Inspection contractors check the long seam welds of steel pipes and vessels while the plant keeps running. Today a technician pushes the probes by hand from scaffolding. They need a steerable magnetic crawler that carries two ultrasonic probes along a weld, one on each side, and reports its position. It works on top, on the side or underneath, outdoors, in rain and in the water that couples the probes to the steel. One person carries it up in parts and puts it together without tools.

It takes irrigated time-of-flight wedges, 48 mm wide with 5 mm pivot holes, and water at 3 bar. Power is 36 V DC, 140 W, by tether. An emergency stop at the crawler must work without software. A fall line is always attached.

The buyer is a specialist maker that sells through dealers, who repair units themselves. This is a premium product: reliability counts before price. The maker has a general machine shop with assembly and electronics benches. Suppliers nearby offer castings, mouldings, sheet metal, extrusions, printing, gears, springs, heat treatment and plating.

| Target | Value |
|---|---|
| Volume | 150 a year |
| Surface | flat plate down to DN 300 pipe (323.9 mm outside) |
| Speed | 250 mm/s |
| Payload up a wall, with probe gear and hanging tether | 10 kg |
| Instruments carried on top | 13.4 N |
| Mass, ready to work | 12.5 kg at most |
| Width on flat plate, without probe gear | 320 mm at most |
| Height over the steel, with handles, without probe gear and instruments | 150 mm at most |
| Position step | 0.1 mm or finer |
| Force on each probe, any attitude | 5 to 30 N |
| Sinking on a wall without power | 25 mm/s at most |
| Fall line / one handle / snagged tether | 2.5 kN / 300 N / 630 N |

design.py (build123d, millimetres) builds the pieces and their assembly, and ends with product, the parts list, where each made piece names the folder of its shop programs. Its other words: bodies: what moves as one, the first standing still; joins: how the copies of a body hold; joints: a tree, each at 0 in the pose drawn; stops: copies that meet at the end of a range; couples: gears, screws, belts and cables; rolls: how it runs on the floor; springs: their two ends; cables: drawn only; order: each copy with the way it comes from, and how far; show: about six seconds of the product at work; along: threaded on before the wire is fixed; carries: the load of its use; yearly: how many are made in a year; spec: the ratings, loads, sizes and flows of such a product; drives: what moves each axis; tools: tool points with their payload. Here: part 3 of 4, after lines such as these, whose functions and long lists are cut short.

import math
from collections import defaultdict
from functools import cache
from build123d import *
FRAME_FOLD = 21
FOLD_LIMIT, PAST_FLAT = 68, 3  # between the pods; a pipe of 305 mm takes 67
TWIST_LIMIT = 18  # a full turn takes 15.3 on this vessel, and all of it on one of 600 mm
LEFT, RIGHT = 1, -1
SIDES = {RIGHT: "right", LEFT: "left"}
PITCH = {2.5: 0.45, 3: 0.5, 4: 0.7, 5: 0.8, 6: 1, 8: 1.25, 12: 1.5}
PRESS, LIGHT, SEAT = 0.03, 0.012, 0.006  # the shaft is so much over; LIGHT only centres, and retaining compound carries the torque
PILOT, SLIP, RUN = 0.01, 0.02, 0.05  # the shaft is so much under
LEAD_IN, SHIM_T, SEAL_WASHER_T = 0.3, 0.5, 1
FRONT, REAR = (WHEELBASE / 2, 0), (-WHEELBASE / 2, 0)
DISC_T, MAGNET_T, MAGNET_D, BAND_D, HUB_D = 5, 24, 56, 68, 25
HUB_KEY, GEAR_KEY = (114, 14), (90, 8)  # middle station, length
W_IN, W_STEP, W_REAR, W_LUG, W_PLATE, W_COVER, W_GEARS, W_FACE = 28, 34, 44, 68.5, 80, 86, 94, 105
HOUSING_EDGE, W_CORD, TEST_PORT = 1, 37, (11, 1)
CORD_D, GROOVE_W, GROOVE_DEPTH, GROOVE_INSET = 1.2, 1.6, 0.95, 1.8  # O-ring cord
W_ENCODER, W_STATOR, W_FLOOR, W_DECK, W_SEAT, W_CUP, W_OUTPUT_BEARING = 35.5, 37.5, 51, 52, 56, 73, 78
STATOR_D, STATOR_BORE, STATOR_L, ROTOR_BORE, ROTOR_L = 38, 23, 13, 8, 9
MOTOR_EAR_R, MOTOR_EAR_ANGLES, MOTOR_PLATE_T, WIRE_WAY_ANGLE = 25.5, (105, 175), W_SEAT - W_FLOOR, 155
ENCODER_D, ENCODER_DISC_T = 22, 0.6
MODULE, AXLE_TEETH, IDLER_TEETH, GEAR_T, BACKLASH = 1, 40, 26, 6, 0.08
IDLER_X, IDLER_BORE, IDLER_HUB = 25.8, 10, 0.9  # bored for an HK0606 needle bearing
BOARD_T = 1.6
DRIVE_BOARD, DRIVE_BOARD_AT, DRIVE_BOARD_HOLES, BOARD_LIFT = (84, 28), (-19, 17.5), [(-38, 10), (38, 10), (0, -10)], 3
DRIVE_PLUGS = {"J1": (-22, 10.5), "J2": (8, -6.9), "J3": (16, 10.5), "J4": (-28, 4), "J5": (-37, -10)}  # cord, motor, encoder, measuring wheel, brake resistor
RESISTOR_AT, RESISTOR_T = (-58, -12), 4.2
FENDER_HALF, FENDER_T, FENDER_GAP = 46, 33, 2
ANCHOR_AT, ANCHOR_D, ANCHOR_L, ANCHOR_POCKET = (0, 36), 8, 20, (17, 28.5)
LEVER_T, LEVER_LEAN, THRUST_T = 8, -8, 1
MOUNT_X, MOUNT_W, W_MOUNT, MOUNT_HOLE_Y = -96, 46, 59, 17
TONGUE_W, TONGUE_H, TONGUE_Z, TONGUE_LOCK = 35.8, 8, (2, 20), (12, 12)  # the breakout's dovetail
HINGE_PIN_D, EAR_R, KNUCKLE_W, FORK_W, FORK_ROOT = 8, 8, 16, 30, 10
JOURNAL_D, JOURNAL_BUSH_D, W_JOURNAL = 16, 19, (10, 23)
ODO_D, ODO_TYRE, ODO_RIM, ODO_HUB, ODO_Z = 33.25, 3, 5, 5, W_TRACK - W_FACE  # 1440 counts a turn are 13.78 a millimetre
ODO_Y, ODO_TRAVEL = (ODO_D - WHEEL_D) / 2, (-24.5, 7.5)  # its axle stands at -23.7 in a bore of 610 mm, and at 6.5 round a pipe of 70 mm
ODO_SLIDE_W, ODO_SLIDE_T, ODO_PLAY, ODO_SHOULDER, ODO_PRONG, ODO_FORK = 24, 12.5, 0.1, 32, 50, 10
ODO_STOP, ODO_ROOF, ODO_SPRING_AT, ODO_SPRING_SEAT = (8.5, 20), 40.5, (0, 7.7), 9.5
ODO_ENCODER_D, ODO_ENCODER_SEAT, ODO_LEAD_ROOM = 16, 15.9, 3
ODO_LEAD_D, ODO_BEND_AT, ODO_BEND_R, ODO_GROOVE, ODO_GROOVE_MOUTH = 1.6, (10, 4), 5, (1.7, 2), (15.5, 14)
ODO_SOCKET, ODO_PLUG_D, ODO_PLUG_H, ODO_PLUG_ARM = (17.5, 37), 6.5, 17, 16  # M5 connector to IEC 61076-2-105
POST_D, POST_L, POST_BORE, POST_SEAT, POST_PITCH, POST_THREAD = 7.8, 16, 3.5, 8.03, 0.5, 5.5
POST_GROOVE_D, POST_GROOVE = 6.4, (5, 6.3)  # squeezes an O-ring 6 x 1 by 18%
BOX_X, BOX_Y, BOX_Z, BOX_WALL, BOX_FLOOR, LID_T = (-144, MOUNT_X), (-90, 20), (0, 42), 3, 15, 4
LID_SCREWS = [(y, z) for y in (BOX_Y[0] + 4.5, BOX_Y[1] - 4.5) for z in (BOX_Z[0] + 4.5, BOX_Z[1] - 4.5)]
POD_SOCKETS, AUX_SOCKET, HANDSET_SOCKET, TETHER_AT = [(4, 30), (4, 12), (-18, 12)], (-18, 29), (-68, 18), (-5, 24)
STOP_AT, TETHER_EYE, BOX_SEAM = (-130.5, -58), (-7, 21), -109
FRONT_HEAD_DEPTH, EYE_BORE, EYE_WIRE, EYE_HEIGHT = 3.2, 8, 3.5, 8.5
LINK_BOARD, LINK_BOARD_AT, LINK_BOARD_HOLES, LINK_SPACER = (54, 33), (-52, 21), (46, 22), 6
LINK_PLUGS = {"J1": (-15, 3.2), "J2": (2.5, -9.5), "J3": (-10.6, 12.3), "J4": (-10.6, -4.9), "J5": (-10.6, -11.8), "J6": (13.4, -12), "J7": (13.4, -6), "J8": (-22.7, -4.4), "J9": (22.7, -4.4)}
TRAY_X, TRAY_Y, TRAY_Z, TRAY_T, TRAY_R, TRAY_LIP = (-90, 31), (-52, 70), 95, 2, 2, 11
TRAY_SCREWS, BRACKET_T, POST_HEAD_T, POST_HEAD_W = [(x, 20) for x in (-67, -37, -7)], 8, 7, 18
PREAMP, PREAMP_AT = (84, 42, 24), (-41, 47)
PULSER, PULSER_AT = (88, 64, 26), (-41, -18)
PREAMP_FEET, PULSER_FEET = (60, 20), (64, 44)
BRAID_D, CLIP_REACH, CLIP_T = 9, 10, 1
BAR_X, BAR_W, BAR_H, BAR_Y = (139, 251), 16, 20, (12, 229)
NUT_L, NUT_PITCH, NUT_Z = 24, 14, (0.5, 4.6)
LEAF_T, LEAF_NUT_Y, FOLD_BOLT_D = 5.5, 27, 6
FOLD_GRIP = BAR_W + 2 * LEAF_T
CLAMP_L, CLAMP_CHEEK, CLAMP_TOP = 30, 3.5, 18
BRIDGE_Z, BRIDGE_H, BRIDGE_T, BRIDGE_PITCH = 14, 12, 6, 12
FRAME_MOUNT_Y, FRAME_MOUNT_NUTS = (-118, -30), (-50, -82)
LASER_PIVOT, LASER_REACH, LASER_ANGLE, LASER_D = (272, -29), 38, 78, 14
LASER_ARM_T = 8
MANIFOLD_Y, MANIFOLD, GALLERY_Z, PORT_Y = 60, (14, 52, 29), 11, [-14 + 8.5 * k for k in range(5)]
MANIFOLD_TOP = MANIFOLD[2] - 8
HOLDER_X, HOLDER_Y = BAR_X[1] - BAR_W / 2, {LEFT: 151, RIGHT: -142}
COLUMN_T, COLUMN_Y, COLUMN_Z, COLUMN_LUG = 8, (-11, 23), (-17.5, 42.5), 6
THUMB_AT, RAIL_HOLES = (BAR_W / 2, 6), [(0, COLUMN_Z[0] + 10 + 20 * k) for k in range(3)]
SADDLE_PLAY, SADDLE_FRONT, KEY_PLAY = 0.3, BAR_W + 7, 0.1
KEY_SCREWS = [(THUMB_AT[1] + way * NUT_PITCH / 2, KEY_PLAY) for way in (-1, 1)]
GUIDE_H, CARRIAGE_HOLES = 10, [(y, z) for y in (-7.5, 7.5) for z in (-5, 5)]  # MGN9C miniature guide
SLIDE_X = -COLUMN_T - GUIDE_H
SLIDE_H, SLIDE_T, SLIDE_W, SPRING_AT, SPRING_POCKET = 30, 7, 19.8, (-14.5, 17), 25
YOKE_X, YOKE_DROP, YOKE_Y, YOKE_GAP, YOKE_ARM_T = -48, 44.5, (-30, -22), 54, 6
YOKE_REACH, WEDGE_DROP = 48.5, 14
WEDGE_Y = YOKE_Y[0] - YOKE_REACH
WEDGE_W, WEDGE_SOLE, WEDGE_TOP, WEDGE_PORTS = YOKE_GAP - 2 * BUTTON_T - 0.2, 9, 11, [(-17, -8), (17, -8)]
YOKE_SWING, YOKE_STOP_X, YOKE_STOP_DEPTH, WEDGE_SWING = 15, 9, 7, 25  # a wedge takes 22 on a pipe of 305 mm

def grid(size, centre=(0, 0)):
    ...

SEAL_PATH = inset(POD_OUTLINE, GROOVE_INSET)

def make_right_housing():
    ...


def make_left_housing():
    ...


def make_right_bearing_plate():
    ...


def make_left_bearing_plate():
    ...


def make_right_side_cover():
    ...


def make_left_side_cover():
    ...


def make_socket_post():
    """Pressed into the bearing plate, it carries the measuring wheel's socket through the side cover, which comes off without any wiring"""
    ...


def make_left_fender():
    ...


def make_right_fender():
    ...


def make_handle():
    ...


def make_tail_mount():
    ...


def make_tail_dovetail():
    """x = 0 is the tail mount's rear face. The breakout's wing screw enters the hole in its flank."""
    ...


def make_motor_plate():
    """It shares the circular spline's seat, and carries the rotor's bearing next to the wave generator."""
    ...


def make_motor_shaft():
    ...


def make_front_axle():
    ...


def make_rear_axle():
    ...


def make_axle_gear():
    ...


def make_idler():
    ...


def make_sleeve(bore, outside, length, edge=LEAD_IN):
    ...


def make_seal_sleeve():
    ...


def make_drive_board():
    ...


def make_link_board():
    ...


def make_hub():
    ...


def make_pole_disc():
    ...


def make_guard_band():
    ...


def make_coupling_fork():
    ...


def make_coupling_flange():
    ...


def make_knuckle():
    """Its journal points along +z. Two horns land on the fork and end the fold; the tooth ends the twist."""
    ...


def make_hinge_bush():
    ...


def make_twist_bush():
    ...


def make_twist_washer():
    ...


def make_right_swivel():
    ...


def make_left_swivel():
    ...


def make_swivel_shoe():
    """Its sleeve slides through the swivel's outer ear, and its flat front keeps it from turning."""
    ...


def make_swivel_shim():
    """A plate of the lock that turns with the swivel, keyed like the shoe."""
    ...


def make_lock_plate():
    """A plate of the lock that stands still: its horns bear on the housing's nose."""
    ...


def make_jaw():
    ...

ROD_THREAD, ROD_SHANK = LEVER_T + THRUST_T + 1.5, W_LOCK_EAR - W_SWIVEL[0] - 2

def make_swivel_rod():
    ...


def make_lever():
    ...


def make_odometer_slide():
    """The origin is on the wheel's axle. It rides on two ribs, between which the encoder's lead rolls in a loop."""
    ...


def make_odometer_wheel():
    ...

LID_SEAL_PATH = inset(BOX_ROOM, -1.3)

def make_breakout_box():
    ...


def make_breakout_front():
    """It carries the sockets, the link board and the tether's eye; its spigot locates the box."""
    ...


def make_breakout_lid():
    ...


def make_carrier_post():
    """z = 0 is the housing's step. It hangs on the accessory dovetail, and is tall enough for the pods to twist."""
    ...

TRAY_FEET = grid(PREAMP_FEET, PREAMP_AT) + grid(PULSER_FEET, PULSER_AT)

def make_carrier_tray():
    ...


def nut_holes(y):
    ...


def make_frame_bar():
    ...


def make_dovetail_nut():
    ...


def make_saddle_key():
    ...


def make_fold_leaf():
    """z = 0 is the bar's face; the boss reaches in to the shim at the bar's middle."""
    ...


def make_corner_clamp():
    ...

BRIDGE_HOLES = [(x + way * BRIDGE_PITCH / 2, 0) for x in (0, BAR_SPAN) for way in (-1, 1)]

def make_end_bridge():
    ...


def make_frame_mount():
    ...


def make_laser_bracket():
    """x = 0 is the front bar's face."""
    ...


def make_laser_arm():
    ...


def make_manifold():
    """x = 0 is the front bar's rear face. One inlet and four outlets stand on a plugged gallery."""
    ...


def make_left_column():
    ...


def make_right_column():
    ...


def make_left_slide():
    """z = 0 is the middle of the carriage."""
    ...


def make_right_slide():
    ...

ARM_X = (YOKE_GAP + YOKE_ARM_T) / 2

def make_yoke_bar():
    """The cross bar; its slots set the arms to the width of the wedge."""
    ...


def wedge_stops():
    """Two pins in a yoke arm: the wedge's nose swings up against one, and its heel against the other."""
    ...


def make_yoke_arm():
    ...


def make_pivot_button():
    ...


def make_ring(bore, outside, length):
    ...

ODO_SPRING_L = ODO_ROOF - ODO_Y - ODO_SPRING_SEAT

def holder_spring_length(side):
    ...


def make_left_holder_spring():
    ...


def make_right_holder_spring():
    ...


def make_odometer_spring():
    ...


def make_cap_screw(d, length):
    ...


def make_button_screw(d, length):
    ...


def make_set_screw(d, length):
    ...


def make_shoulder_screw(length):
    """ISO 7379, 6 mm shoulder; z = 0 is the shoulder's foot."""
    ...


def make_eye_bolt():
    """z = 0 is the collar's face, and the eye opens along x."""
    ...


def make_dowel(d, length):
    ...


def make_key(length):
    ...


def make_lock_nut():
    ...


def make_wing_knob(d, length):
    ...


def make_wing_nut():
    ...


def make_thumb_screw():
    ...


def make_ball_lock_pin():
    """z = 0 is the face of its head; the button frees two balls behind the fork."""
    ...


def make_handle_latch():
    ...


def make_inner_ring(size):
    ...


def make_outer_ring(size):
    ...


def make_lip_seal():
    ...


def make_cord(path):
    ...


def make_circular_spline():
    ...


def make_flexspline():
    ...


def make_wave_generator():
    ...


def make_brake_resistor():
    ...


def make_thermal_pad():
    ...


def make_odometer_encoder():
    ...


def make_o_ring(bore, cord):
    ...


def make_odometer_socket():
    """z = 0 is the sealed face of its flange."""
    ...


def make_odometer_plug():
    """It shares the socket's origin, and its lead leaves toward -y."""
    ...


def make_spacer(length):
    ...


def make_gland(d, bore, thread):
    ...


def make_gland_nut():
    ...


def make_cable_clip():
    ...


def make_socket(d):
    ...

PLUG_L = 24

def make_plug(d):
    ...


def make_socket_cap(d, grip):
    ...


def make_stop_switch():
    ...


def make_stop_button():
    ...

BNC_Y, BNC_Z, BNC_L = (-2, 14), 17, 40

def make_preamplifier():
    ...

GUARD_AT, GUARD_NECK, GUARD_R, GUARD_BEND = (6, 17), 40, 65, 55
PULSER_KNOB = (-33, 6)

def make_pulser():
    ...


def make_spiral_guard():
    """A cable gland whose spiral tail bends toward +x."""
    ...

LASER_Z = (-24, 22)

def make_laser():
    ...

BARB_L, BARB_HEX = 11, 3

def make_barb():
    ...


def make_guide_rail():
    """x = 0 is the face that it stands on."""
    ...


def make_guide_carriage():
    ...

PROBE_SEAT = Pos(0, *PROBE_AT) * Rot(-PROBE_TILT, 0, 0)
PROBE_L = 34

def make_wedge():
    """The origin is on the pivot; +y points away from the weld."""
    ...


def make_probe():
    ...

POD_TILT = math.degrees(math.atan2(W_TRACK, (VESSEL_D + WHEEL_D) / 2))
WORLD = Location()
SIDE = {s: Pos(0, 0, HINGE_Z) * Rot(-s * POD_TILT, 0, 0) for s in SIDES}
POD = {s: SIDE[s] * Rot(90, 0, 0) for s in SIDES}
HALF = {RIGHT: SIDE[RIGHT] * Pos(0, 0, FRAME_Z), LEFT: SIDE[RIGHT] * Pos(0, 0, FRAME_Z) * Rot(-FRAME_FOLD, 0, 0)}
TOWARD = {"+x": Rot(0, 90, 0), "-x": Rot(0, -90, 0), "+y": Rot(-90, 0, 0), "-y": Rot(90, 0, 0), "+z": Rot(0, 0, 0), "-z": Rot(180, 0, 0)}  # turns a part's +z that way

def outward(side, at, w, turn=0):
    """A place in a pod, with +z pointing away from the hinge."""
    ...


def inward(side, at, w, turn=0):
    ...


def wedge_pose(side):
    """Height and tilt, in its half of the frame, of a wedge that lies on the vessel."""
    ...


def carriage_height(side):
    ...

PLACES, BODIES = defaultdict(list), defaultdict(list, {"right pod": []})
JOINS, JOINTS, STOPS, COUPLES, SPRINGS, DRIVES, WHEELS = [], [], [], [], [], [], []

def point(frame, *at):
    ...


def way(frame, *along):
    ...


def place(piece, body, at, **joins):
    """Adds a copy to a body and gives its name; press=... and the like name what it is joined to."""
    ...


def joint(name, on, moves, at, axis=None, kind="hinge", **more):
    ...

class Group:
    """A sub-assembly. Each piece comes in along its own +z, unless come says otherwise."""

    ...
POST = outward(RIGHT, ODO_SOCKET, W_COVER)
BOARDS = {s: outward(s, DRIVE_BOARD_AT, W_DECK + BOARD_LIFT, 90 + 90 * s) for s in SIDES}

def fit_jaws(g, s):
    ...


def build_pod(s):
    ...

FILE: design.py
def build_twist_joint():
    g, pod, inboard = Group("twist joint"), "left pod", way(SIDE[LEFT], 0, -1, 0)
    flange = g.fit("Coupling flange", pod, POD[LEFT] * Pos(*FRONT))
    g.fit("Twist bush", pod, outward(LEFT, FRONT, W_JOURNAL[0] + 0.1), inboard, press=flange)
    link, at = Group("knuckle"), outward(LEFT, FRONT, 0, 180)
    knuckle = link.fit("Knuckle", "knuckle", at)
    link.fit("Hinge bush", "knuckle", at * Pos(-KNUCKLE_W / 2, 0) * TOWARD["+x"], press=knuckle)
    g.take(link, inboard)
    g.fit("Twist washer", "knuckle", outward(LEFT, FRONT, W_JOURNAL[1]))
    g.fit("Button screw M5x10", "knuckle", outward(LEFT, FRONT, W_JOURNAL[1] + 2))
    fold = [2 * POD_TILT - FOLD_LIMIT, 2 * POD_TILT + PAST_FLAT]
    joint("pod hinge", "right pod", "knuckle", at, [1, 0, 0], range=fold, holds_by="load", lifted=True)
    joint("pod twist", "knuckle", pod, outward(LEFT, FRONT, W_JOURNAL[0]), range=[-TWIST_LIMIT, TWIST_LIMIT], holds_by="load", lifted=True)
    STOPS.extend({"joint": "pod hinge", "at": end, "between": [knuckle, "Coupling fork-1"]} for end in fold)
    STOPS.extend({"joint": "pod twist", "at": end, "between": [flange, knuckle]} for end in (-TWIST_LIMIT, TWIST_LIMIT))
    return g


def build_odometer(base):
    """The measuring wheel runs in the right track, midway between the magnetic wheels: clear of the weld, and square to any pipe."""
    g, pod, body, wheel = Group("odometer"), "right pod", "odometer slide", "odometer wheel"
    axle, up, inboard = base * Pos(0, ODO_Y), way(base, 0, 1, 0), way(base, 0, 0, -1)
    fender = g.fit("Right fender", pod, base)
    g.fit("Dowel 8x20", pod, base * Pos(*ANCHOR_AT, FENDER_T - ANCHOR_L), press=fender, glue=fender)
    stop = g.fit("Dowel 3x6", pod, base * Pos(*ODO_STOP, ODO_SLIDE_T - 3), inboard, press=fender)
    moving, foot = Group(body), axle * Pos(0, ODO_SPRING_SEAT, ODO_SPRING_AT[1]) * TOWARD["+y"]
    slide = moving.fit("Odometer slide", body, axle)
    shaft = place("Odometer shaft", wheel, axle * Pos(0, 0, ODO_Z + ODO_RIM / 2 + ODO_HUB - 18))
    moving.put([place("Odometer encoder", body, axle * Pos(0, 0, ODO_LEAD_ROOM), press=slide), shaft], way(base))
    spring = moving.fit("Odometer spring", body, foot)
    g.take(moving, inboard)
    g.fit("Dowel 4x28", pod, base * Pos(0, ODO_TRAVEL[1] + ODO_SPRING_SEAT + 1, ODO_SPRING_AT[1]) * TOWARD["+y"], press=fender)
    rim, hub = Group(wheel), axle * Pos(0, 0, ODO_Z) * Rot(0, 0, -90)
    rim.fit("Odometer wheel", wheel, hub)
    rim.fit("Odometer tyre", wheel, hub)
    g.take(rim, way(base))
    g.fit("Set screw M3x4", wheel, hub * Pos((4 - SLIP) / 2 + 4, 0, (ODO_RIM + ODO_HUB) / 2) * TOWARD["+x"], travel=20)
    SPRINGS.append({"copy": spring, "from": [pod, point(foot, 0, 0, ODO_SPRING_L)], "to": [body, point(foot)]})
    stroke = [y - ODO_Y for y in ODO_TRAVEL]
    joint("odometer float", pod, body, foot, up, "slide", range=stroke, holds_by="load", lifted=True)
    STOPS.extend({"joint": "odometer float", "at": end, "between": [slide, stop]} for end in stroke)
    joint(wheel, body, wheel, hub, inboard)
    return g


TRAY = SIDE[LEFT] * Pos(0, 0, TRAY_Z)
PREAMP_BASE, PULSER_BASE = TRAY * Pos(*PREAMP_AT, TRAY_T), TRAY * Pos(*PULSER_AT, TRAY_T)
GUARD = PULSER_BASE * Pos(-PULSER[0] / 2, *GUARD_AT) * TOWARD["-x"] * Rot(0, 0, -103)
CLIP_SCREW = grid(PULSER_FEET, PULSER_AT)[1]
CLIP = TRAY * Pos(*CLIP_SCREW) * Rot(0, 180, 0)


def build_carrier():
    g, pod = Group("carrier"), "left pod"
    g.fit("Carrier post", pod, POD[LEFT] * Pos(0, 0, -W_STEP))
    g.fit("Carrier tray", pod, TRAY)
    g.fit_all("Button screw M4x8", pod, [TRAY * Pos(*at, TRAY_T) for at in TRAY_SCREWS])
    g.fit("Preamplifier", pod, PREAMP_BASE)
    g.fit("Pulser", pod, PULSER_BASE)
    g.fit("Clamp knob", pod, PULSER_BASE * Pos(*PULSER_KNOB, PULSER[2]) * Rot(0, 0, 50))
    g.fit_all("Screw M3x6", pod, [TRAY * Pos(*at) * TOWARD["-z"] for at in TRAY_FEET if at != CLIP_SCREW])
    g.fit("Cable clip", pod, CLIP)
    g.fit("Screw M3x8", pod, CLIP * Pos(0, 0, 2 * CLIP_T))
    g.fit("Spiral guard", pod, GUARD)
    return g


def box_front(at):
    return SIDE[RIGHT] * Pos(BOX_X[1], *at) * TOWARD["+x"]


def box_floor(at, height=0):
    return SIDE[RIGHT] * Pos(BOX_X[1] - BOX_FLOOR - height, *at) * TOWARD["-x"] * Rot(0, 0, -90)


def box_lid(at):
    return SIDE[RIGHT] * Pos(BOX_X[0] - LID_T, *at) * TOWARD["-x"]


STOP = SIDE[RIGHT] * Pos(*STOP_AT, BOX_Z[1])


def fit_breakout(g):
    pod, rear, posts = "right pod", [-1, 0, 0], grid(LINK_BOARD_HOLES, LINK_BOARD_AT)
    box = Group("breakout box")
    box.fit("Breakout front", pod, SIDE[RIGHT])
    sockets = box.fit_all("Pod socket", pod, [box_front(at) for at in POD_SOCKETS])
    for piece, at, socket in zip(("Pod plug", "Pod plug", "Pod socket cap"), POD_SOCKETS, sockets):
        box.fit(piece, pod, box_front(at), press=socket)
    box.fit("Accessory plug", pod, box_front(AUX_SOCKET), press=box.fit("Accessory socket", pod, box_front(AUX_SOCKET)))
    box.fit("Tether eye", pod, box_floor(TETHER_EYE))  # the tether's aramid core is spliced through it; a snag's 630 N are 44 MPa in its thread
    box.fit_all("Spacer", pod, [box_floor(at) for at in posts])
    box.fit("Link board", pod, box_floor(LINK_BOARD_AT, LINK_SPACER))
    box.fit_all("Screw M3x6", pod, [box_floor(at, LINK_SPACER + BOARD_T) for at in posts])
    box.fit("Lid seal", pod, SIDE[RIGHT] * Pos(BOX_SEAM + GROOVE_DEPTH - CORD_D / 2, 0) * Plane.YZ.location, rear)
    box.fit("Breakout box", pod, SIDE[RIGHT], rear)
    box.fit_all("Screw M3x16", pod, [box_front(at) * Pos(0, 0, -FRONT_HEAD_DEPTH) for at in LID_SCREWS])
    box.put([place("Stop switch", pod, STOP), place("Stop button", "stop button", STOP)], way(STOP))
    box.steps.append({"put": [place("Stop nut", pod, STOP * Pos(0, 0, -BOX_WALL - 3))], "path": [way(STOP, 0, 0, -19.2), [-60, 0, 0]]})
    joint("stop button", pod, "stop button", STOP, kind="slide", range=[-3, 0])
    lid = Group("breakout lid")
    lid.fit("Breakout lid", pod, SIDE[RIGHT] * Pos(BOX_X[0], 0))
    lid.fit("Lid seal", pod, SIDE[RIGHT] * Pos(BOX_X[0] - GROOVE_DEPTH + CORD_D / 2, 0) * Plane.YZ.location)
    lid.fit("Tether gland", pod, box_lid(TETHER_AT))
    lid.fit("Gland nut", pod, box_lid(TETHER_AT) * Pos(0, 0, -LID_T) * TOWARD["-z"])
    lid.fit("Socket cap", pod, box_lid(HANDSET_SOCKET), press=lid.fit("Accessory socket", pod, box_lid(HANDSET_SOCKET)))
    box.take(lid, rear)
    box.fit_all("Screw M3x10", pod, [box_lid(at) for at in LID_SCREWS])
    g.steps += [{"group": box.name, "steps": box.steps}, {"put": [f"@{box.name}"], "path": [way(SIDE[RIGHT], 0, 0, 39), [-120, 0, 0]]}]
    g.fit("Breakout knob", pod, SIDE[RIGHT] * Pos(MOUNT_X - TONGUE_H / 2, -W_MOUNT - TONGUE_LOCK[0] - 20, TONGUE_LOCK[1]) * TOWARD["-y"] * Rot(0, 0, 30))


HALF_BODY = {RIGHT: "right swivel", LEFT: "frame wing"}
WEDGES = {s: HALF[s] * Pos(HOLDER_X - SADDLE_PLAY + YOKE_X, HOLDER_Y[s] + s * WEDGE_Y, carriage_height(s) - YOKE_DROP - WEDGE_DROP) * Rot(wedge_pose(s)[1], 0, 0) * Rot(0, 0, 90 - 90 * s) for s in SIDES}
LASER_ARM = HALF[RIGHT] * Pos(*LASER_PIVOT, BAR_H / 2) * Rot(0, 0, LASER_ANGLE)
PORTS = [HALF[LEFT] * Pos(HOLDER_X - MANIFOLD[0] / 2, MANIFOLD_Y + y, MANIFOLD_TOP) for y in PORT_Y]


def build_yoke(s, axis, slide):
    hand = SIDES[s]
    g, body, shoe = Group(f"{hand} yoke"), f"{hand} yoke", f"{hand} wedge"
    wedge = g.fit("Wedge", shoe, WEDGES[s])
    g.fit_all("Barb", shoe, [WEDGES[s] * Pos(*at, WEDGE_TOP) for at in WEDGE_PORTS])
    g.fit("Probe", shoe, WEDGES[s] * PROBE_SEAT)
    for end, facing in ((-1, "+x"), (1, "-x")):
        arm = Group(f"{hand} yoke arm {facing}")
        cheek = arm.fit("Yoke arm", body, axis * Pos(end * ARM_X, 0))
        if end == s:
            pins = arm.fit_all("Dowel 3x12", body, [axis * Pos(end * (WEDGE_W / 2 + 9.5), *at) * TOWARD[facing] for at in wedge_stops()], press=cheek)
        arm.fit("Pivot button", body, axis * Pos(end * YOKE_GAP / 2, WEDGE_Y, -WEDGE_DROP) * TOWARD[facing])
        g.take(arm, way(axis, end, 0, 0))
    bar = g.fit("Yoke bar", body, axis, way(axis, 0, 1, 0))
    stop = g.fit("Dowel 3x12", body, axis * Pos(s * YOKE_STOP_X, -10 - YOKE_STOP_DEPTH) * TOWARD["+y"], press=bar)
    g.fit_all("Screw M3x16", body, [axis * Pos(end * ARM_X, YOKE_Y[1]) * TOWARD["+y"] for end in (-1, 1)])
    tilts = [end - wedge_pose(s)[1] for end in (-WEDGE_SWING, WEDGE_SWING)]
    joint(body, f"{hand} slide", body, axis, way(HALF[s], 0, 1, 0), range=[-YOKE_SWING, YOKE_SWING], holds_by="load")
    joint(shoe, body, shoe, WEDGES[s], [1, 0, 0], range=tilts, holds_by="load")
    STOPS.extend({"joint": body, "at": end, "between": [stop, slide]} for end in (-YOKE_SWING, YOKE_SWING))
    STOPS.extend({"joint": shoe, "at": end, "between": [wedge, pin]} for end, pin in zip(tilts, pins[::s]))
    return g


def build_holder(s):
    hand, half, body = SIDES[s], HALF_BODY[s], f"{SIDES[s]} slide"
    g, base, height, rear = Group(f"{hand} holder"), HALF[s] * Pos(HOLDER_X - SADDLE_PLAY, HOLDER_Y[s]), carriage_height(s), [-1, 0, 0]
    column = g.fit(f"{hand.title()} column", half, base)
    g.fit("Saddle key", half, base * Pos(BAR_W + SADDLE_PLAY, s * THUMB_AT[1], KEY_PLAY) * TOWARD["+x"], way(base, 0, 1, 0))
    g.fit_all("Screw M3x10", half, [base * Pos(SADDLE_FRONT, s * y, z) * TOWARD["+x"] for y, z in KEY_SCREWS])
    carriage = place("Guide carriage", body, base * Pos(-COLUMN_T, 0, height))
    g.put([place("Guide rail", half, base * Pos(-COLUMN_T, 0)), carriage], rear)
    for y, z in RAIL_HOLES:  # the carriage is pushed off each screw in turn
        clear = z + math.copysign(18, sum(COLUMN_Z) / 2 - z)
        g.put([place("Screw M3x8", half, base * Pos(-COLUMN_T - 3, y, z) * TOWARD["-x"])], rear, aside={carriage: way(base, 0, 0, clear - height)})
    moving, rod = Group(body), base * Pos(SPRING_AT[0], s * SPRING_AT[1])
    slide = moving.fit(f"{hand.title()} slide", body, base * Pos(0, 0, height))
    foot = rod * Pos(0, 0, COLUMN_Z[1] - holder_spring_length(s))
    spring = moving.fit(f"{hand.title()} holder spring", half, foot)
    g.take(moving, rear)
    g.fit_all("Screw M3x10", body, [base * Pos(SLIDE_X - SLIDE_T, y, height + z) * TOWARD["-x"] for y, z in CARRIAGE_HOLES])
    g.fit("Dowel 5x70", half, rod * Pos(0, 0, COLUMN_Z[0] - 5), travel=90, press=column)
    axis = base * Pos(YOKE_X, 0, height - YOKE_DROP) * Rot(0, 0, 90 - 90 * s)
    stroke = [COLUMN_Z[0] + SLIDE_H / 2 - height, COLUMN_Z[1] - SLIDE_H / 2 - height]
    joint(body, half, body, base * Pos(-COLUMN_T - 4.5, 0, height), kind="slide", range=stroke, holds_by="load", lifted=True)
    STOPS.extend({"joint": body, "at": end, "between": [slide, column]} for end in stroke)
    SPRINGS.append({"copy": spring, "from": [half, point(rod, 0, 0, COLUMN_Z[1])], "to": [body, point(foot)]})
    g.take(build_yoke(s, axis, slide), way(axis, 0, -1, 0))
    g.fit("Shoulder screw 6x30", f"{hand} yoke", axis * Pos(0, -20) * TOWARD["+y"])
    return g

def build_bar(s, x):
    """A half bar with its fold leaf and what else is screwed to it."""
    g, body, half = Group(f"{SIDES[s]} {'rear' if x == BAR_X[0] else 'front'} bar"), HALF_BODY[s], HALF[s]
    along = way(half, 0, s, 0)
    g.fit("Frame bar", body, half * Pos(x, s * BAR_Y[0]) * TOWARD["+y" if s == LEFT else "-y"])

    def on_face(face, y):
        return half * Pos(x + face * BAR_W / 2, y) * TOWARD["+x" if face > 0 else "-x"]

    def screw_on(piece, at, face, nuts):
        for y in nuts:
            g.fit("Dovetail nut", body, on_face(face, y), along, BAR_Y[1])
        name = g.fit(piece, body, at, [face, 0, 0])
        g.fit_all("Screw M4x10", body, [on_face(face, y) * Pos(0, 0, LEAF_T) for nut in nuts for y, _ in nut_holes(nut)])
        return name

    face = -s if x == BAR_X[0] else s
    leaf = screw_on("Fold leaf", on_face(face, 0) * Rot(0, 0, 90 * s), face, [s * LEAF_NUT_Y])
    if (s, x) == (RIGHT, BAR_X[0]):
        screw_on("Frame mount", half, -1, FRAME_MOUNT_NUTS)
    if (s, x) == (RIGHT, BAR_X[1]):
        screw_on("Laser bracket", half * Pos(x + BAR_W / 2, LASER_PIVOT[1]), 1, [LASER_PIVOT[1]])
    if (s, x) == (LEFT, BAR_X[1]):
        block = half * Pos(HOLDER_X, MANIFOLD_Y)
        screw_on("Manifold", block, -1, [MANIFOLD_Y])
        g.fit("Set screw M6x6", body, block * Pos(-MANIFOLD[0] / 2, -MANIFOLD[1] / 2, GALLERY_Z) * TOWARD["-y"])
        g.fit_all("Barb", body, PORTS)
    if x == BAR_X[1]:
        g.take(build_holder(s), along, 220)
        g.fit("Thumb screw", body, half * Pos(HOLDER_X - SADDLE_PLAY + THUMB_AT[0], HOLDER_Y[s] + s * THUMB_AT[1], BAR_H / 2 + 16))
    end = s * (BAR_Y[1] - CLAMP_L / 2)
    g.fit("Dovetail nut", body, on_face(1, end - s * NUT_PITCH / 2), along)
    g.fit("Corner clamp", body, half * Pos(x, end))
    g.fit("Clamp knob", body, on_face(1, end) * Pos(0, 0, CLAMP_CHEEK) * Rot(0, 0, 90))
    return g, leaf


def build_frame():
    g = Group("frame")
    for x, inner, name in ((BAR_X[0], 1, "rear bars"), (BAR_X[1], -1, "front bars")):
        pair, (right, _), (left, leaf) = Group(name), build_bar(RIGHT, x), build_bar(LEFT, x)
        pair.take(right, [0, 0, 1])
        shim = pair.fit("Fold shim", "right swivel", HALF[RIGHT] * Pos(x - inner * SHIM_T / 2, 0) * TOWARD["+x" if inner > 0 else "-x"], [0, 1, 0])
        pair.take(left, way(HALF[LEFT], 0, 1, 0))
        bolt = HALF[LEFT] * Pos(x - inner * FOLD_GRIP / 2, 0) * TOWARD["+x" if inner > 0 else "-x"]
        pair.fit("Shoulder screw 6x25", "frame wing", bolt * Pos(0, 0, 25) * TOWARD["-z"], glue=leaf)
        pair.fit("Washer M5", "frame wing", bolt * Pos(0, 0, FOLD_GRIP), travel=20)
        pair.fit("Wing nut", "frame wing", bolt * Pos(0, 0, FOLD_GRIP + 1) * Rot(0, 0, 60), travel=20)
        g.take(pair, [1, 0, 0])
    joint("frame fold", "right swivel", "frame wing", HALF[RIGHT] * Pos(BAR_X[0], 0), [1, 0, 0], range=[FRAME_FOLD - 60, FRAME_FOLD], holds_by=[leaf, shim], lifted=True)
    for s in SIDES:
        bridge = HALF[s] * Pos(BAR_X[0], s * BAR_Y[1], BRIDGE_Z) * TOWARD["+z" if s == LEFT else "-z"]
        g.fit("End bridge", HALF_BODY[s], bridge, way(bridge, 0, 1, 0))
        g.fit_all("Button screw M3x12", HALF_BODY[s], [bridge * Pos(x, BRIDGE_T) * TOWARD["+y"] for x, _ in BRIDGE_HOLES])
    g.fit("Laser arm", "right swivel", LASER_ARM)
    g.fit("Thumb screw", "right swivel", LASER_ARM * Pos(0, 0, LASER_ARM_T))
    g.fit("Laser guide", "right swivel", LASER_ARM * Pos(LASER_REACH, 0))
    g.fit("Clamp knob", "right swivel", LASER_ARM * Pos(LASER_REACH, -(LASER_D - RUN) / 2 - 8, LASER_ARM_T / 2) * TOWARD["-y"])
    return g


def build_crawler():
    g = build_pod(RIGHT)
    g.take(build_pod(LEFT), way(SIDE[RIGHT], 0, 1, 0), 200)
    g.fit("Hinge pin", "right pod", SIDE[RIGHT] * Pos(FRONT[0] + FORK_W / 2, 0) * TOWARD["+x"], snap="Coupling fork-1")  # pulled by hand to part the pods
    fit_breakout(g)
    g.take(build_frame(), way(SIDE[RIGHT], 1, 0, 1), 150)
    fit_jaws(g, RIGHT)
    return g.steps


ORDER = build_crawler()


# ================================================================ cables and tubes
CABLES = []
PLUG_TOP, POWER_PLUG_TOP = BOARD_T + 8, BOARD_T + 16.5  # mated JST PH and VH plugs


def via(body, frame, *at, heading=None):
    return [body, point(frame, *at), heading and way(frame, *heading)]


def out_of(body, frame, z=0):
    return via(body, frame, 0, 0, z, heading=(0, 0, 1))


def into(body, frame, z=0):
    return via(body, frame, 0, 0, z, heading=(0, 0, -1))


def past(body, *points, frame=WORLD):
    return [via(body, frame, *at) for at in points]


def cable(d, *stations, finish="black rubber"):
    """Where a station has no heading, the cable runs on from the station before to the one after."""
    for k, station in enumerate(stations):
        before, after = stations[max(k - 1, 0)], stations[min(k + 1, len(stations) - 1)]
        station[2] = station[2] or [round(v, 3) for v in (Vector(after[1]) - Vector(before[1])).normalized()]
    CABLES.append({"d": d, "finish": finish, "through": list(stations)})


def wire_pod(s):
    pod = f"{SIDES[s]} pod"
    plug = {ref: BOARDS[s] * Pos(*at) for ref, at in DRIVE_PLUGS.items()}

    def wire_way(radius, w, aside=0):
        return outward(s, FRONT, w, WIRE_WAY_ANGLE) * Pos(radius, aside)

    for k, colour in ((-1, "red"), (0, "yellow"), (1, "blue")):
        pin = plug["J2"] * Pos(0, -3.96 * s * k)
        cable(1.2, out_of(pod, wire_way(STATOR_D / 2 + 0.6, W_STATOR + 6, 1.5 * k)), out_of(pod, wire_way(22, W_FLOOR, 1.5 * k)), out_of(pod, wire_way(23, W_CUP - 4, 1.5 * k)), via(pod, outward(s, (24, 9.5 - 1.5 * s * k), W_CUP + 5), heading=(-1, 0, 0)), via(pod, pin, -5 * s, 0, POWER_PLUG_TOP + 5, heading=(s, 0, 0)), into(pod, pin, POWER_PLUG_TOP), finish=f"{colour} plastic")
    under = [via(pod, wire_way(r, W_ENCODER + 1), heading=(1, 0, 0)) for r in (ENCODER_D / 2, 20)]
    cable(1.2, *under, out_of(pod, wire_way(24, W_ENCODER + 5)), out_of(pod, wire_way(24, W_SEAT + 6)), via(pod, outward(s, (16, 21), W_CUP)), into(pod, plug["J3"], PLUG_TOP), finish="grey plastic")
    for k in (-1, 1):
        cable(1.2, via(pod, outward(s, RESISTOR_AT, W_DECK), 12.5, 2.5 * k, 2, heading=(1, 0, 0)), out_of(pod, outward(s, (-39, -8 - 1.5 * s * k), W_SEAT + 8)), via(pod, outward(s, (-46 if s == RIGHT else -33, 6.5 + 2 * k), W_CUP + 2)), *([] if s == RIGHT else [via(pod, outward(s, (8, 7 + k), W_CUP))]), into(pod, plug["J5"] * Pos(k, 0), PLUG_TOP), finish="white plastic")
    gland, jacket_end = inward(s, REAR, W_CORD), outward(s, REAR, W_SEAT + 6)
    slack = past("right pod", (-50, 2, 16), frame=SIDE[RIGHT]) if s == RIGHT else past("knuckle", (-48, 6, 16), (-14, 4, 6), (-10, -4, -20), (-38, -4, -18), frame=SIDE[LEFT])
    cable(4, out_of("right pod", box_front(POD_SOCKETS[s == LEFT]), PLUG_L), *slack, into(pod, gland, 14), out_of(pod, jacket_end), finish="light grey plastic")
    cable(2, out_of(pod, jacket_end), via(pod, outward(s, (-48, 13), W_CUP + 3)), into(pod, plug["J1"], PLUG_TOP), finish="red plastic")
    if s == RIGHT:
        cable(2, into(pod, POST, POST_L - 4.5), into(pod, POST, W_PLATE - W_COVER), *past(pod, (8, 31, W_CUP), (-14, 24, W_CUP + 1), (-38, 21.5, W_CUP), frame=POD[s]), into(pod, plug["J4"], PLUG_TOP), finish="grey plastic")
        # From its plug the encoder's lead dives into the cover's groove, and comes up under the slide as a rolling loop
        (x, y), r, face = ODO_BEND_AT, ODO_BEND_R, outward(s, (0, 0), W_FACE)
        sunk, free = -ODO_GROOVE[1] / 2, ODO_LEAD_ROOM / 2
        dive = [via(pod, POST, 0, -ODO_PLUG_ARM, POST_L + ODO_PLUG_H - ODO_PLUG_D / 2, heading=(0, -1, 0)), via(pod, face, 16.2, 15.8, 5, heading=(-0.2, 0, -1)), via(pod, face, x + r, 10.5, sunk, heading=(0, -1, 0))]
        groove = [via(pod, face, x + r, y, sunk, heading=(0, -1, 0)), via(pod, face, x, y - r, sunk, heading=(-1, 0, 0)), via(pod, face, x - r, y, sunk, heading=(0, 1, 0))]
        loop = [via(pod, face, r, 14, free, heading=(0, 1, 0)), via(pod, face, 0, 14 + r, free, heading=(-1, 0, 0)), via(pod, face, -r, 14, free, heading=(0, -1, 0))]
        cable(ODO_LEAD_D, *dive, *groove, *loop, via("odometer slide", face, -r, ODO_Y + 3, free + 0.7, heading=(0, -1, 0)))


def wire_breakout():
    pod, board, entry = "right pod", box_floor(LINK_BOARD_AT, LINK_SPACER), box_lid(TETHER_AT)
    plug = {ref: board * Pos(*at) for ref, at in LINK_PLUGS.items()}
    eye, bight = box_floor(TETHER_EYE), EYE_HEIGHT + EYE_BORE / 2 - 1
    splice = [into(pod, eye * Pos(-6, 0), bight + 6), via(pod, eye, 0, 0, bight, heading=(1, 0, 0)), out_of(pod, eye * Pos(6, 0), bight + 6)]
    cable(2, into(pod, entry, -8), *splice, out_of(pod, entry, -8), finish="yellow plastic")  # the aramid core
    cable(1.6, into(pod, entry, -8), via(pod, plug["J8"], -9, 0, PLUG_TOP + 7, heading=(1, 0, 0)), into(pod, plug["J8"], PLUG_TOP), finish="orange plastic")  # the stop loop's pair
    for k, colour in enumerate(("red", "black", "blue", "white")):
        pin = plug["J1"] * Pos(3.96 * (k - 1.5), 0)
        cable(1.4, into(pod, entry, -8), via(pod, box_floor((-15, 22 + 1.5 * k), 22), heading=(1, 0, 0)), via(pod, pin, -5, 1.5 * k - 2, POWER_PLUG_TOP + 5, heading=(1, 0, 0)), into(pod, pin, POWER_PLUG_TOP), finish=f"{colour} plastic")
    cable(2, into(pod, entry, -8), into(pod, box_front(POD_SOCKETS[0]) * TOWARD["-z"], 12), finish="grey plastic")  # the measuring wheel's two lines and their return
    for k in (-1, 1):
        pin = plug["J2"] * Pos(1.98 * k, 0)
        cable(1.8, into(pod, STOP * Pos(-5, -2 * k - 2.5), -22), via(pod, pin, 4, 3, POWER_PLUG_TOP + 6), into(pod, pin, POWER_PLUG_TOP), finish="red plastic")
        pin = plug["J9"] * Pos(k, 0)
        cable(1, into(pod, STOP * Pos(1 - k, k - 4), -22), via(pod, pin, -5, -1, PLUG_TOP + 5 + k, heading=(1, 0, 0)), into(pod, pin, PLUG_TOP), finish="orange plastic")
    for ref, at, depth in zip(("J3", "J4", "J5", "J6"), POD_SOCKETS + [AUX_SOCKET], (22, 24, 21, 27)):
        cable(2, into(pod, box_front(at), -12), out_of(pod, box_floor(at, 8)), via(pod, plug[ref], -9, 0, depth - LINK_SPACER + 1, heading=(1, 0, 0)), into(pod, plug[ref], PLUG_TOP), finish="grey plastic")
    cable(2, into(pod, box_lid(HANDSET_SOCKET), -12), into(pod, plug["J7"], PLUG_TOP), finish="grey plastic")


def lay_leads():
    right, left, frame, wing = "right pod", "left pod", HALF_BODY[RIGHT], HALF_BODY[LEFT]
    coupler = [via(frame, WORLD, x, y, 165, heading=(-1, -0.1, 0)) for x, y in ((196, -22.5), (161, -26))]
    cable(4, out_of(frame, LASER_ARM * Pos(LASER_REACH, 0), LASER_Z[1]), *past(frame, (252, 0, 156)), coupler[0])
    cable(7, *coupler, finish="chrome")  # the laser's in-line plug and socket
    cable(4, coupler[1], *past(frame, (104, -18, 152)), *past(right, (53, -6, 126), (-5, -24, 114)), *past(right, (-38, -12, 42), (-56, -15, 34), frame=SIDE[RIGHT]), into(right, box_front(AUX_SOCKET), PLUG_L))
    cable(3.5, out_of("left wedge", WEDGES[LEFT] * PROBE_SEAT, PROBE_L), *past(wing, (185, 116, 100), (147, 101, 130), (103, 82, 138)), *past(left, (70, 48, 146), (38, 14, 150), (-40, 9, 152), (-92, 15, 154), (-110, 43, 166)), via(left, PREAMP_BASE, -PREAMP[0] / 2, -12, BNC_Z, heading=(1, 0, 0)))
    cable(3.5, out_of("right wedge", WEDGES[RIGHT] * PROBE_SEAT, PROBE_L), *past(frame, (188, -103, 92), (154, -90, 112), (115, -60, 124)), *past(right, (74, -36, 140), (23, -38, 176), (-8, -42, 201)), via(left, PULSER_BASE, 20, -PULSER[1] / 2, 15, heading=(0, 1, 0)))
    # Under the carrier the coaxial leads and the water tube enter one braid
    loom = [via(left, CLIP, x, -CLIP_REACH, BRAID_D / 2 + CLIP_T, heading=(1, 0, 0)) for x in (-14, 6)]
    for k, y in enumerate(BNC_Y):
        cable(3, via(left, PREAMP_BASE, PREAMP[0] / 2 + BNC_L, y, BNC_Z, heading=(1, 0, 0)), *past(left, (56 + 5 * k, y - 14, 9), (54 + 5 * k, -5, -4), (32 + 3 * k, -40 - 3 * k, -6), frame=TRAY), loom[0])
    cable(4, out_of(wing, PORTS[0], BARB_HEX), *past(frame, (228, 12, 152), (195, -21, 159), (160, -25, 159), (100, -17, 160)), via(left, WORLD, 45, -14, 170), loom[0], finish="clear")
    for k, (x, y) in enumerate(WEDGE_PORTS):
        loop = [(232 - 5 * k, 125, 152), (206 + 4 * k, 162 - 12 * k, 135), (186 + 20 * k, 144 - 10 * k, 105), (178 + 30 * k, 100, 80)]
        cable(4, out_of(wing, PORTS[4 - k], BARB_HEX), *past(wing, *loop), into("left wedge", WEDGES[LEFT] * Pos(x, y, WEDGE_TOP), BARB_HEX), finish="white plastic")
        loop = [(241, 32, 140 - 5 * k), (247, -26, 118 - 5 * k), (258 - 4 * k, -66, 100 - 3 * k), (238, -104 + 5 * k, 88), (208 - 22 * k, -82 + 10 * k, 82)]
        cable(4, out_of(wing, PORTS[2 - k], BARB_HEX), *past(frame, *loop), into("right wedge", WEDGES[RIGHT] * Pos(x, y, WEDGE_TOP), BARB_HEX), finish="clear")
    # Braid, guarded lead and tether join one sleeve
    cable(BRAID_D, *loom, via(left, TRAY, -85, -59, -5), *past(right, (-128, -36, 166), (-161, -51, 149), (-182, -76, 131), (-198, -114, 110), (-211, -168, 92), (-215, -232, 68)))
    cable(6, out_of(left, GUARD), out_of(left, GUARD, GUARD_NECK), out_of(left, GUARD * Pos(GUARD_R, 0, GUARD_NECK) * Rot(0, GUARD_BEND, 0) * Pos(-GUARD_R, 0)), *past(right, (-188, -44, 180), (-192, -93, 154), (-200, -156, 113), (-208, -232, 70)))
    cable(7, out_of(right, box_lid(TETHER_AT), -8), out_of(right, box_lid(TETHER_AT), 18), via(right, WORLD, -197, -41, 92), finish="light grey plastic")
    cable(6, *past(right, (-197, -41, 92), (-209, -82, 88), (-210, -136, 83), (-220, -232, 66)))
    cable(24, *past(right, (-214, -228, 69), (-215, -325, 38), (-222, -438, 14), (-232, -530, 13)))


for side in SIDES:
    wire_pod(side)
wire_breakout()
lay_leads()


def copies(name, piece):
    return [at * piece for at in PLACES[name]]


if __name__ == "__main__":
    assembly = Compound(children=[
        *copies("Right housing", make_right_housing()),  # Right housing
        *copies("Left housing", make_left_housing()),  # Left housing
        *copies("Right bearing plate", make_right_bearing_plate()),  # Right bearing plate
        *copies("Left bearing plate", make_left_bearing_plate()),  # Left bearing plate
        *copies("Right side cover", make_right_side_cover()),  # Right side cover
        *copies("Left side cover", make_left_side_cover()),  # Left side cover
        *copies("Right fender", make_right_fender()),  # Right fender
        *copies("Left fender", make_left_fender()),  # Left fender
        *copies("Handle", make_handle()),  # Handle
        *copies("Tail mount", make_tail_mount()),  # Tail mount
        *copies("Tail dovetail", make_tail_dovetail()),  # Tail dovetail
        *copies("Motor plate", make_motor_plate()),  # Motor plate
        *copies("Motor shaft", make_motor_shaft()),  # Motor shaft
        *copies("Front axle", make_front_axle()),  # Front axle
        *copies("Rear axle", make_rear_axle()),  # Rear axle
        *copies("Axle gear", make_axle_gear()),  # Axle gear
        *copies("Idler", make_idler()),  # Idler
        *copies("Seal sleeve", make_seal_sleeve()),  # Seal sleeve
        *copies("Socket post", make_socket_post()),  # Socket post
        *copies("Drive board", make_drive_board()),  # Drive board
        *copies("Link board", make_link_board()),  # Link board
        *copies("Hub", make_hub()),  # Hub
        *copies("Pole disc", make_pole_disc()),  # Pole disc
        *copies("Guard band", make_guard_band()),  # Guard band
        *copies("Coupling fork", make_coupling_fork()),  # Coupling fork
        *copies("Coupling flange", make_coupling_flange()),  # Coupling flange
        *copies("Knuckle", make_knuckle()),  # Knuckle
        *copies("Hinge bush", make_hinge_bush()),  # Hinge bush
        *copies("Twist bush", make_twist_bush()),  # Twist bush
        *copies("Twist washer", make_twist_washer()),  # Twist washer
        *copies("Right swivel", make_right_swivel()),  # Right swivel
        *copies("Left swivel", make_left_swivel()),  # Left swivel
        *copies("Jaw", make_jaw()),  # Jaw
        *copies("Black jaw", make_jaw()),  # Black jaw
        *copies("Swivel shoe", make_swivel_shoe()),  # Swivel shoe
        *copies("Swivel shim", make_swivel_shim()),  # Swivel shim
        *copies("Lock plate", make_lock_plate()),  # Lock plate
        *copies("Swivel rod", make_swivel_rod()),  # Swivel rod
        *copies("Lever", make_lever()),  # Lever
        *copies("Odometer slide", make_odometer_slide()),  # Odometer slide
        *copies("Odometer wheel", make_odometer_wheel()),  # Odometer wheel
        *copies("Odometer spring", make_odometer_spring()),  # Odometer spring
        *copies("Breakout box", make_breakout_box()),  # Breakout box
        *copies("Breakout front", make_breakout_front()),  # Breakout front
        *copies("Breakout lid", make_breakout_lid()),  # Breakout lid
        *copies("Carrier post", make_carrier_post()),  # Carrier post
        *copies("Carrier tray", make_carrier_tray()),  # Carrier tray
        *copies("Frame bar", make_frame_bar()),  # Frame bar
        *copies("Dovetail nut", make_dovetail_nut()),  # Dovetail nut
        *copies("Saddle key", make_saddle_key()),  # Saddle key
        *copies("Fold leaf", make_fold_leaf()),  # Fold leaf
        *copies("Corner clamp", make_corner_clamp()),  # Corner clamp
        *copies("End bridge", make_end_bridge()),  # End bridge
        *copies("Frame mount", make_frame_mount()),  # Frame mount
        *copies("Laser bracket", make_laser_bracket()),  # Laser bracket
        *copies("Laser arm", make_laser_arm()),  # Laser arm
        *copies("Manifold", make_manifold()),  # Manifold
        *copies("Left column", make_left_column()),  # Left column
        *copies("Right column", make_right_column()),  # Right column
        *copies("Left slide", make_left_slide()),  # Left slide
        *copies("Right slide", make_right_slide()),  # Right slide
        *copies("Left holder spring", make_left_holder_spring()),  # Left holder spring
        *copies("Right holder spring", make_right_holder_spring()),  # Right holder spring
        *copies("Yoke bar", make_yoke_bar()),  # Yoke bar
        *copies("Yoke arm", make_yoke_arm()),  # Yoke arm
        *copies("Pivot button", make_pivot_button()),  # Pivot button
        *copies("Stator", make_ring(STATOR_BORE, STATOR_D - RUN, STATOR_L)),  # Stator
        *copies("Rotor", make_sleeve(ROTOR_BORE, STATOR_BORE - 1, ROTOR_L)),  # Rotor
        *copies("Motor encoder", make_sleeve(9.6, ENCODER_D, 3)),  # Motor encoder
        *copies("Encoder disc", make_ring(ROTOR_BORE + 0.05, ENCODER_D, ENCODER_DISC_T)),  # Encoder disc
        *copies("Circular spline", make_circular_spline()),  # Circular spline
        *copies("Flexspline", make_flexspline()),  # Flexspline
        *copies("Wave generator", make_wave_generator()),  # Wave generator
        *copies("Needle bearing", make_sleeve(6.03, IDLER_BORE + LIGHT, GEAR_T)),  # Needle bearing
        *copies("Shim ring", make_ring(16, 22, 1)),  # Shim ring
        *copies("Brake resistor", make_brake_resistor()),  # Brake resistor
        *copies("Board spacer", make_ring(3.2, 6, BOARD_LIFT)),  # Board spacer
        *copies("Thermal pad", make_thermal_pad()),  # Thermal pad
        *copies("Gear key", make_key(GEAR_KEY[1])),  # Gear key
        *copies("Hub key", make_key(HUB_KEY[1])),  # Hub key
        *copies("Lip seal", make_lip_seal()),  # Lip seal
        *copies("Post seal", make_o_ring(POST_GROOVE_D, 1)),  # Post seal
        *copies("Odometer socket", make_odometer_socket()),  # Odometer socket
        *copies("Odometer plug", make_odometer_plug()),  # Odometer plug
        *copies("Case seal", make_cord(SEAL_PATH)),  # Case seal
        *copies("Lid seal", make_cord(LID_SEAL_PATH)),  # Lid seal
        *copies("Ring magnet", make_sleeve(HUB_D + 0.2, MAGNET_D, MAGNET_T)),  # Ring magnet
        *copies("Wheel washer", make_ring(5.3, 15, 2)),  # Wheel washer
        *copies("Spacer", make_spacer(LINK_SPACER)),  # Spacer
        *copies("Cord gland", make_gland(8, 4.2, 6)),  # Cord gland
        *copies("Tether gland", make_gland(12, 7.2, 8)),  # Tether gland
        *copies("Gland nut", make_gland_nut()),  # Gland nut
        *copies("Handle latch", make_handle_latch()),  # Handle latch
        *copies("Hinge pin", make_ball_lock_pin()),  # Hinge pin
        *copies("Jaw knob", make_wing_knob(5, 16)),  # Jaw knob
        *copies("Clamp knob", make_wing_knob(4, 8)),  # Clamp knob
        *copies("Breakout knob", make_wing_knob(4, 20)),  # Breakout knob
        *copies("Thumb screw", make_thumb_screw()),  # Thumb screw
        *copies("Tether eye", make_eye_bolt()),  # Tether eye
        *copies("Shoulder screw 6x30", make_shoulder_screw(30)),  # Shoulder screw 6x30
        *copies("Shoulder screw 6x25", make_shoulder_screw(25)),  # Shoulder screw 6x25
        *copies("Odometer encoder", make_odometer_encoder()),  # Odometer encoder
        *copies("Odometer shaft", make_dowel(4 - SLIP, 18)),  # Odometer shaft
        *copies("Odometer tyre", make_o_ring(ODO_D - 2 * ODO_TYRE, ODO_TYRE)),  # Odometer tyre
        *copies("Sealing washer", make_ring(4.1, 7, SEAL_WASHER_T)),  # Sealing washer
        *copies("Thrust washer", make_ring(6.2, 13, THRUST_T)),  # Thrust washer
        *copies("Fold shim", make_ring(6.1, BAR_H, SHIM_T)),  # Fold shim
        *copies("Cable clip", make_cable_clip()),  # Cable clip
        *copies("Pod socket", make_socket(12)),  # Pod socket
        *copies("Pod plug", make_plug(12)),  # Pod plug
        *copies("Accessory socket", make_socket(8)),  # Accessory socket
        *copies("Accessory plug", make_plug(8)),  # Accessory plug
        *copies("Socket cap", make_socket_cap(8, 17)),  # Socket cap
        *copies("Pod socket cap", make_socket_cap(12, 15)),  # Pod socket cap
        *copies("Stop switch", make_stop_switch()),  # Stop switch
        *copies("Stop button", make_stop_button()),  # Stop button
        *copies("Stop nut", make_ring(16, 20, 3)),  # Stop nut
        *copies("Preamplifier", make_preamplifier()),  # Preamplifier
        *copies("Pulser", make_pulser()),  # Pulser
        *copies("Spiral guard", make_spiral_guard()),  # Spiral guard
        *copies("Laser guide", make_laser()),  # Laser guide
        *copies("Barb", make_barb()),  # Barb
        *copies("Guide rail", make_guide_rail()),  # Guide rail
        *copies("Guide carriage", make_guide_carriage()),  # Guide carriage
        *copies("Wedge", make_wedge()),  # Wedge
        *copies("Probe", make_probe()),  # Probe
        *copies("Screw M2.5x6", make_cap_screw(2.5, 6)),  # Screw M2.5x6
        *copies("Screw M3x6", make_cap_screw(3, 6)),  # Screw M3x6
        *copies("Screw M3x8", make_cap_screw(3, 8)),  # Screw M3x8
        *copies("Screw M3x10", make_cap_screw(3, 10)),  # Screw M3x10
        *copies("Screw M3x16", make_cap_screw(3, 16)),  # Screw M3x16
        *copies("Screw M4x10", make_cap_screw(4, 10)),  # Screw M4x10
        *copies("Screw M4x12", make_cap_screw(4, 12)),  # Screw M4x12
        *copies("Screw M4x30", make_cap_screw(4, 30)),  # Screw M4x30
        *copies("Screw M4x35", make_cap_screw(4, 35)),  # Screw M4x35
        *copies("Screw M4x45", make_cap_screw(4, 45)),  # Screw M4x45
        *copies("Screw M4x60", make_cap_screw(4, 60)),  # Screw M4x60
        *copies("Screw M5x10", make_cap_screw(5, 10)),  # Screw M5x10
        *copies("Button screw M3x12", make_button_screw(3, 12)),  # Button screw M3x12
        *copies("Button screw M4x8", make_button_screw(4, 8)),  # Button screw M4x8
        *copies("Button screw M4x10", make_button_screw(4, 10)),  # Button screw M4x10
        *copies("Button screw M5x10", make_button_screw(5, 10)),  # Button screw M5x10
        *copies("Set screw M3x4", make_set_screw(3, 4)),  # Set screw M3x4
        *copies("Set screw M6x6", make_set_screw(6, 6)),  # Set screw M6x6
        *copies("Dowel 2x6", make_dowel(2, 6)),  # Dowel 2x6
        *copies("Dowel 3x6", make_dowel(3, 6)),  # Dowel 3x6
        *copies("Dowel 3x12", make_dowel(3, 12)),  # Dowel 3x12
        *copies("Dowel 4x10", make_dowel(4, 10)),  # Dowel 4x10
        *copies("Dowel 4x16", make_dowel(4, 16)),  # Dowel 4x16
        *copies("Dowel 4x28", make_dowel(4, 28)),  # Dowel 4x28
        *copies("Dowel 5x70", make_dowel(5, 70)),  # Dowel 5x70
        *copies("Dowel 6x20", make_dowel(6, 20)),  # Dowel 6x20
        *copies("Dowel 8x20", make_dowel(ANCHOR_D, ANCHOR_L)),  # Dowel 8x20
        *copies("Bearing 684 inner", make_inner_ring("684")),  # Bearing 684 inner
        *copies("Bearing 684 outer", make_outer_ring("684")),  # Bearing 684 outer
        *copies("Bearing 685 inner", make_inner_ring("685")),  # Bearing 685 inner
        *copies("Bearing 685 outer", make_outer_ring("685")),  # Bearing 685 outer
        *copies("Bearing 6801 inner", make_inner_ring("6801")),  # Bearing 6801 inner
        *copies("Bearing 6801 outer", make_outer_ring("6801")),  # Bearing 6801 outer
        *copies("Bearing 6901 inner", make_inner_ring("6901")),  # Bearing 6901 inner
        *copies("Bearing 6901 outer", make_outer_ring("6901")),  # Bearing 6901 outer
        *copies("Bearing CRBH208 inner", make_inner_ring("CRBH208")),  # Bearing CRBH208 inner
        *copies("Bearing CRBH208 outer", make_outer_ring("CRBH208")),  # Bearing CRBH208 outer
        *copies("Lock nut", make_lock_nut()),  # Lock nut
        *copies("Wave washer", make_ring(6.4, 12, 0.5)),  # Wave washer
        *copies("Washer M5", make_ring(5.3, 10, 1)),  # Washer M5
        *copies("Wing nut", make_wing_nut()),  # Wing nut
    ])


# ================================================================ product
ALU, HARD_ALU, INOX, SPRING_WIRE = "aluminium 6061-T6", "aluminium 7075-T6", "stainless steel 303", "stainless steel 304"
GEAR_STEEL, BRONZE = "alloy steel 42CrMo4", "phosphor bronze"
BRIGHT, STEEL, BLACK = "aluminium", "stainless steel", "black plastic"
DARK, NAVY, BLUE, GREY = "#34323a anodised", "#252c48 anodised", "#24508a anodised", "#7d7873 anodised"
MOTOR = "frameless brushless motor 38 mm, 36 V 70 W, 0.1 N m at 2.2 A, 7000 rpm"
MOTOR_ENCODER = "inductive absolute kit encoder 22 mm, 12 bit SSI, 3.3 V"
REDUCER = "strain wave reducer set, size 11, 100:1, with Oldham hub"
OUTPUT_BEARING = "crossed roller bearing CRBH208, 20 x 36 x 8, preloaded"
ODO_ENCODER = "sealed optical shaft encoder 16 mm with ball bearings, 360 lines, 3.3 V"
STOP_SWITCH = "sealed latching emergency stop switch 16 mm, 2 NC, 48 V 6 A"
GUIDE = "miniature linear ball guide MGN9C, stainless, rail 60 long"


def thread(d, start, end, at=WORLD, pitch=None, male=True):
    return {"male": male, "d": d, "pitch": pitch or PITCH[d], "from": point(at, 0, 0, start), "to": point(at, 0, 0, end)}


def tap(d, start, end, at=WORLD, pitch=None):
    return thread(d, start, end, at, pitch, False)


def made(folder, material, finish, **more):
    return {"folder": folder, "material": material, "finish": finish, **more}


def unit(name, finish, grams, threads=(), **more):
    return {"bought": name, "finish": finish, "grams": grams, "threads": list(threads), **more}


def standard(name):
    return {"bought": name, "finish": STEEL}


def from_the_base(body="right pod"):
    """The joints, each before those that it carries."""
    return [k for j in JOINTS if j["on"] == body for k in (j, *from_the_base(j["moves"]))]


def scan(distance):
    return {"roll": distance, "odometer wheel": round(math.degrees(2 * distance / ODO_D))}


def case_feet(feet):
    return [tap(3, 0, 6, Pos(*at)) for at in grid(feet)]


product = {
    "name": "Steerable magnetic pipe crawler with folding probe frame",
    "yearly": 150,
    "pieces": {
        "Right housing": made("right_housing", ALU, DARK),
        "Left housing": made("left_housing", ALU, DARK),
        "Right bearing plate": made("right_bearing_plate", ALU, BRIGHT),
        "Left bearing plate": made("left_bearing_plate", ALU, BRIGHT),
        "Right side cover": made("right_side_cover", ALU, NAVY),
        "Left side cover": made("left_side_cover", ALU, NAVY),
        "Right fender": made("right_fender", ALU, BLUE),
        "Left fender": made("left_fender", ALU, BLUE),
        "Handle": made("handle", ALU, BRIGHT),
        "Tail mount": made("tail_mount", ALU, BRIGHT),
        "Tail dovetail": made("tail_dovetail", HARD_ALU, GREY),
        "Motor plate": made("motor_plate", ALU, BRIGHT),
        "Motor shaft": made("motor_shaft", INOX, STEEL),
        "Front axle": made("front_axle", INOX, STEEL),
        "Rear axle": made("rear_axle", INOX, STEEL),
        "Axle gear": made("axle_gear", GEAR_STEEL, "blackened steel"),
        "Idler": made("idler", GEAR_STEEL, "blackened steel"),
        "Seal sleeve": made("seal_sleeve", "stainless steel 420", STEEL),
        "Drive board": made("drive_board", "FR4", "green plastic"),
        "Link board": made("link_board", "FR4", "green plastic"),
        "Hub": made("hub", INOX, STEEL),
        "Pole disc": made("pole_disc", "mild steel S235", "nickel"),
        "Guard band": made("guard_band", ALU, BRIGHT),
        "Coupling fork": made("coupling_fork", HARD_ALU, GREY),
        "Coupling flange": made("coupling_flange", HARD_ALU, GREY),
        "Knuckle": made("knuckle", INOX, STEEL),
        "Hinge bush": made("hinge_bush", BRONZE, "bronze"),
        "Twist bush": made("twist_bush", BRONZE, "bronze"),
        "Twist washer": made("twist_washer", INOX, STEEL),
        "Right swivel": made("right_swivel", ALU, DARK),
        "Left swivel": made("left_swivel", ALU, BRIGHT),
        "Jaw": made("jaw", HARD_ALU, BRIGHT),
        "Black jaw": made("jaw", HARD_ALU, DARK),
        "Swivel shoe": made("swivel_shoe", HARD_ALU, DARK),
        "Swivel shim": made("swivel_shim", BRONZE, "bronze"),
        "Lock plate": made("lock_plate", "stainless steel 304", STEEL),
        "Swivel rod": made("swivel_rod", "stainless steel 420", STEEL, threads=[thread(6, -ROD_THREAD, -2), thread(6, ROD_SHANK + 2, ROD_SHANK + ROD_THREAD)]),
        "Lever": made("lever", INOX, STEEL, threads=[tap(6, -LEVER_T / 2, LEVER_T / 2)]),
        "Odometer slide": made("odometer_slide", "acetal (POM)", BLACK),
        "Odometer wheel": made("odometer_wheel", INOX, STEEL),
        "Odometer spring": made("odometer_spring", SPRING_WIRE, STEEL),
        "Breakout box": made("breakout_box", ALU, BRIGHT),
        "Breakout lid": made("breakout_lid", ALU, BRIGHT),
        "Carrier post": made("carrier_post", ALU, BRIGHT),
        "Carrier tray": made("carrier_tray", "aluminium 5052-H32", BRIGHT),
        "Frame bar": made("frame_bar", "aluminium 6063-T6", BRIGHT),
        "Dovetail nut": made("dovetail_nut", INOX, STEEL),
        "Saddle key": made("saddle_key", INOX, STEEL),
        "Fold leaf": made("fold_leaf", ALU, BRIGHT),
        "Corner clamp": made("corner_clamp", ALU, GREY),
        "End bridge": made("end_bridge", ALU, GREY),

        "Frame mount": made("frame_mount", ALU, DARK),
        "Laser bracket": made("laser_bracket", ALU, BRIGHT),
        "Laser arm": made("laser_arm", ALU, GREY),
        "Manifold": made("manifold", ALU, BRIGHT),
        "Left column": made("left_column", ALU, BRIGHT),
        "Right column": made("right_column", ALU, BRIGHT),
        "Left slide": made("left_slide", ALU, GREY),
        "Right slide": made("right_slide", ALU, GREY),
        "Left holder spring": made("left_holder_spring", SPRING_WIRE, STEEL),
        "Right holder spring": made("right_holder_spring", SPRING_WIRE, STEEL),
        "Yoke bar": made("yoke_bar", HARD_ALU, GREY),
        "Yoke arm": made("yoke_arm", HARD_ALU, GREY, threads=[tap(4, -YOKE_ARM_T / 2, YOKE_ARM_T / 2, Pos(0, WEDGE_Y, -WEDGE_DROP) * TOWARD["+x"])]),
        "Pivot button": made("pivot_button", INOX, STEEL, threads=[thread(4, -YOKE_ARM_T, -1.3)]),
        "Socket post": made("socket_post", INOX, STEEL),
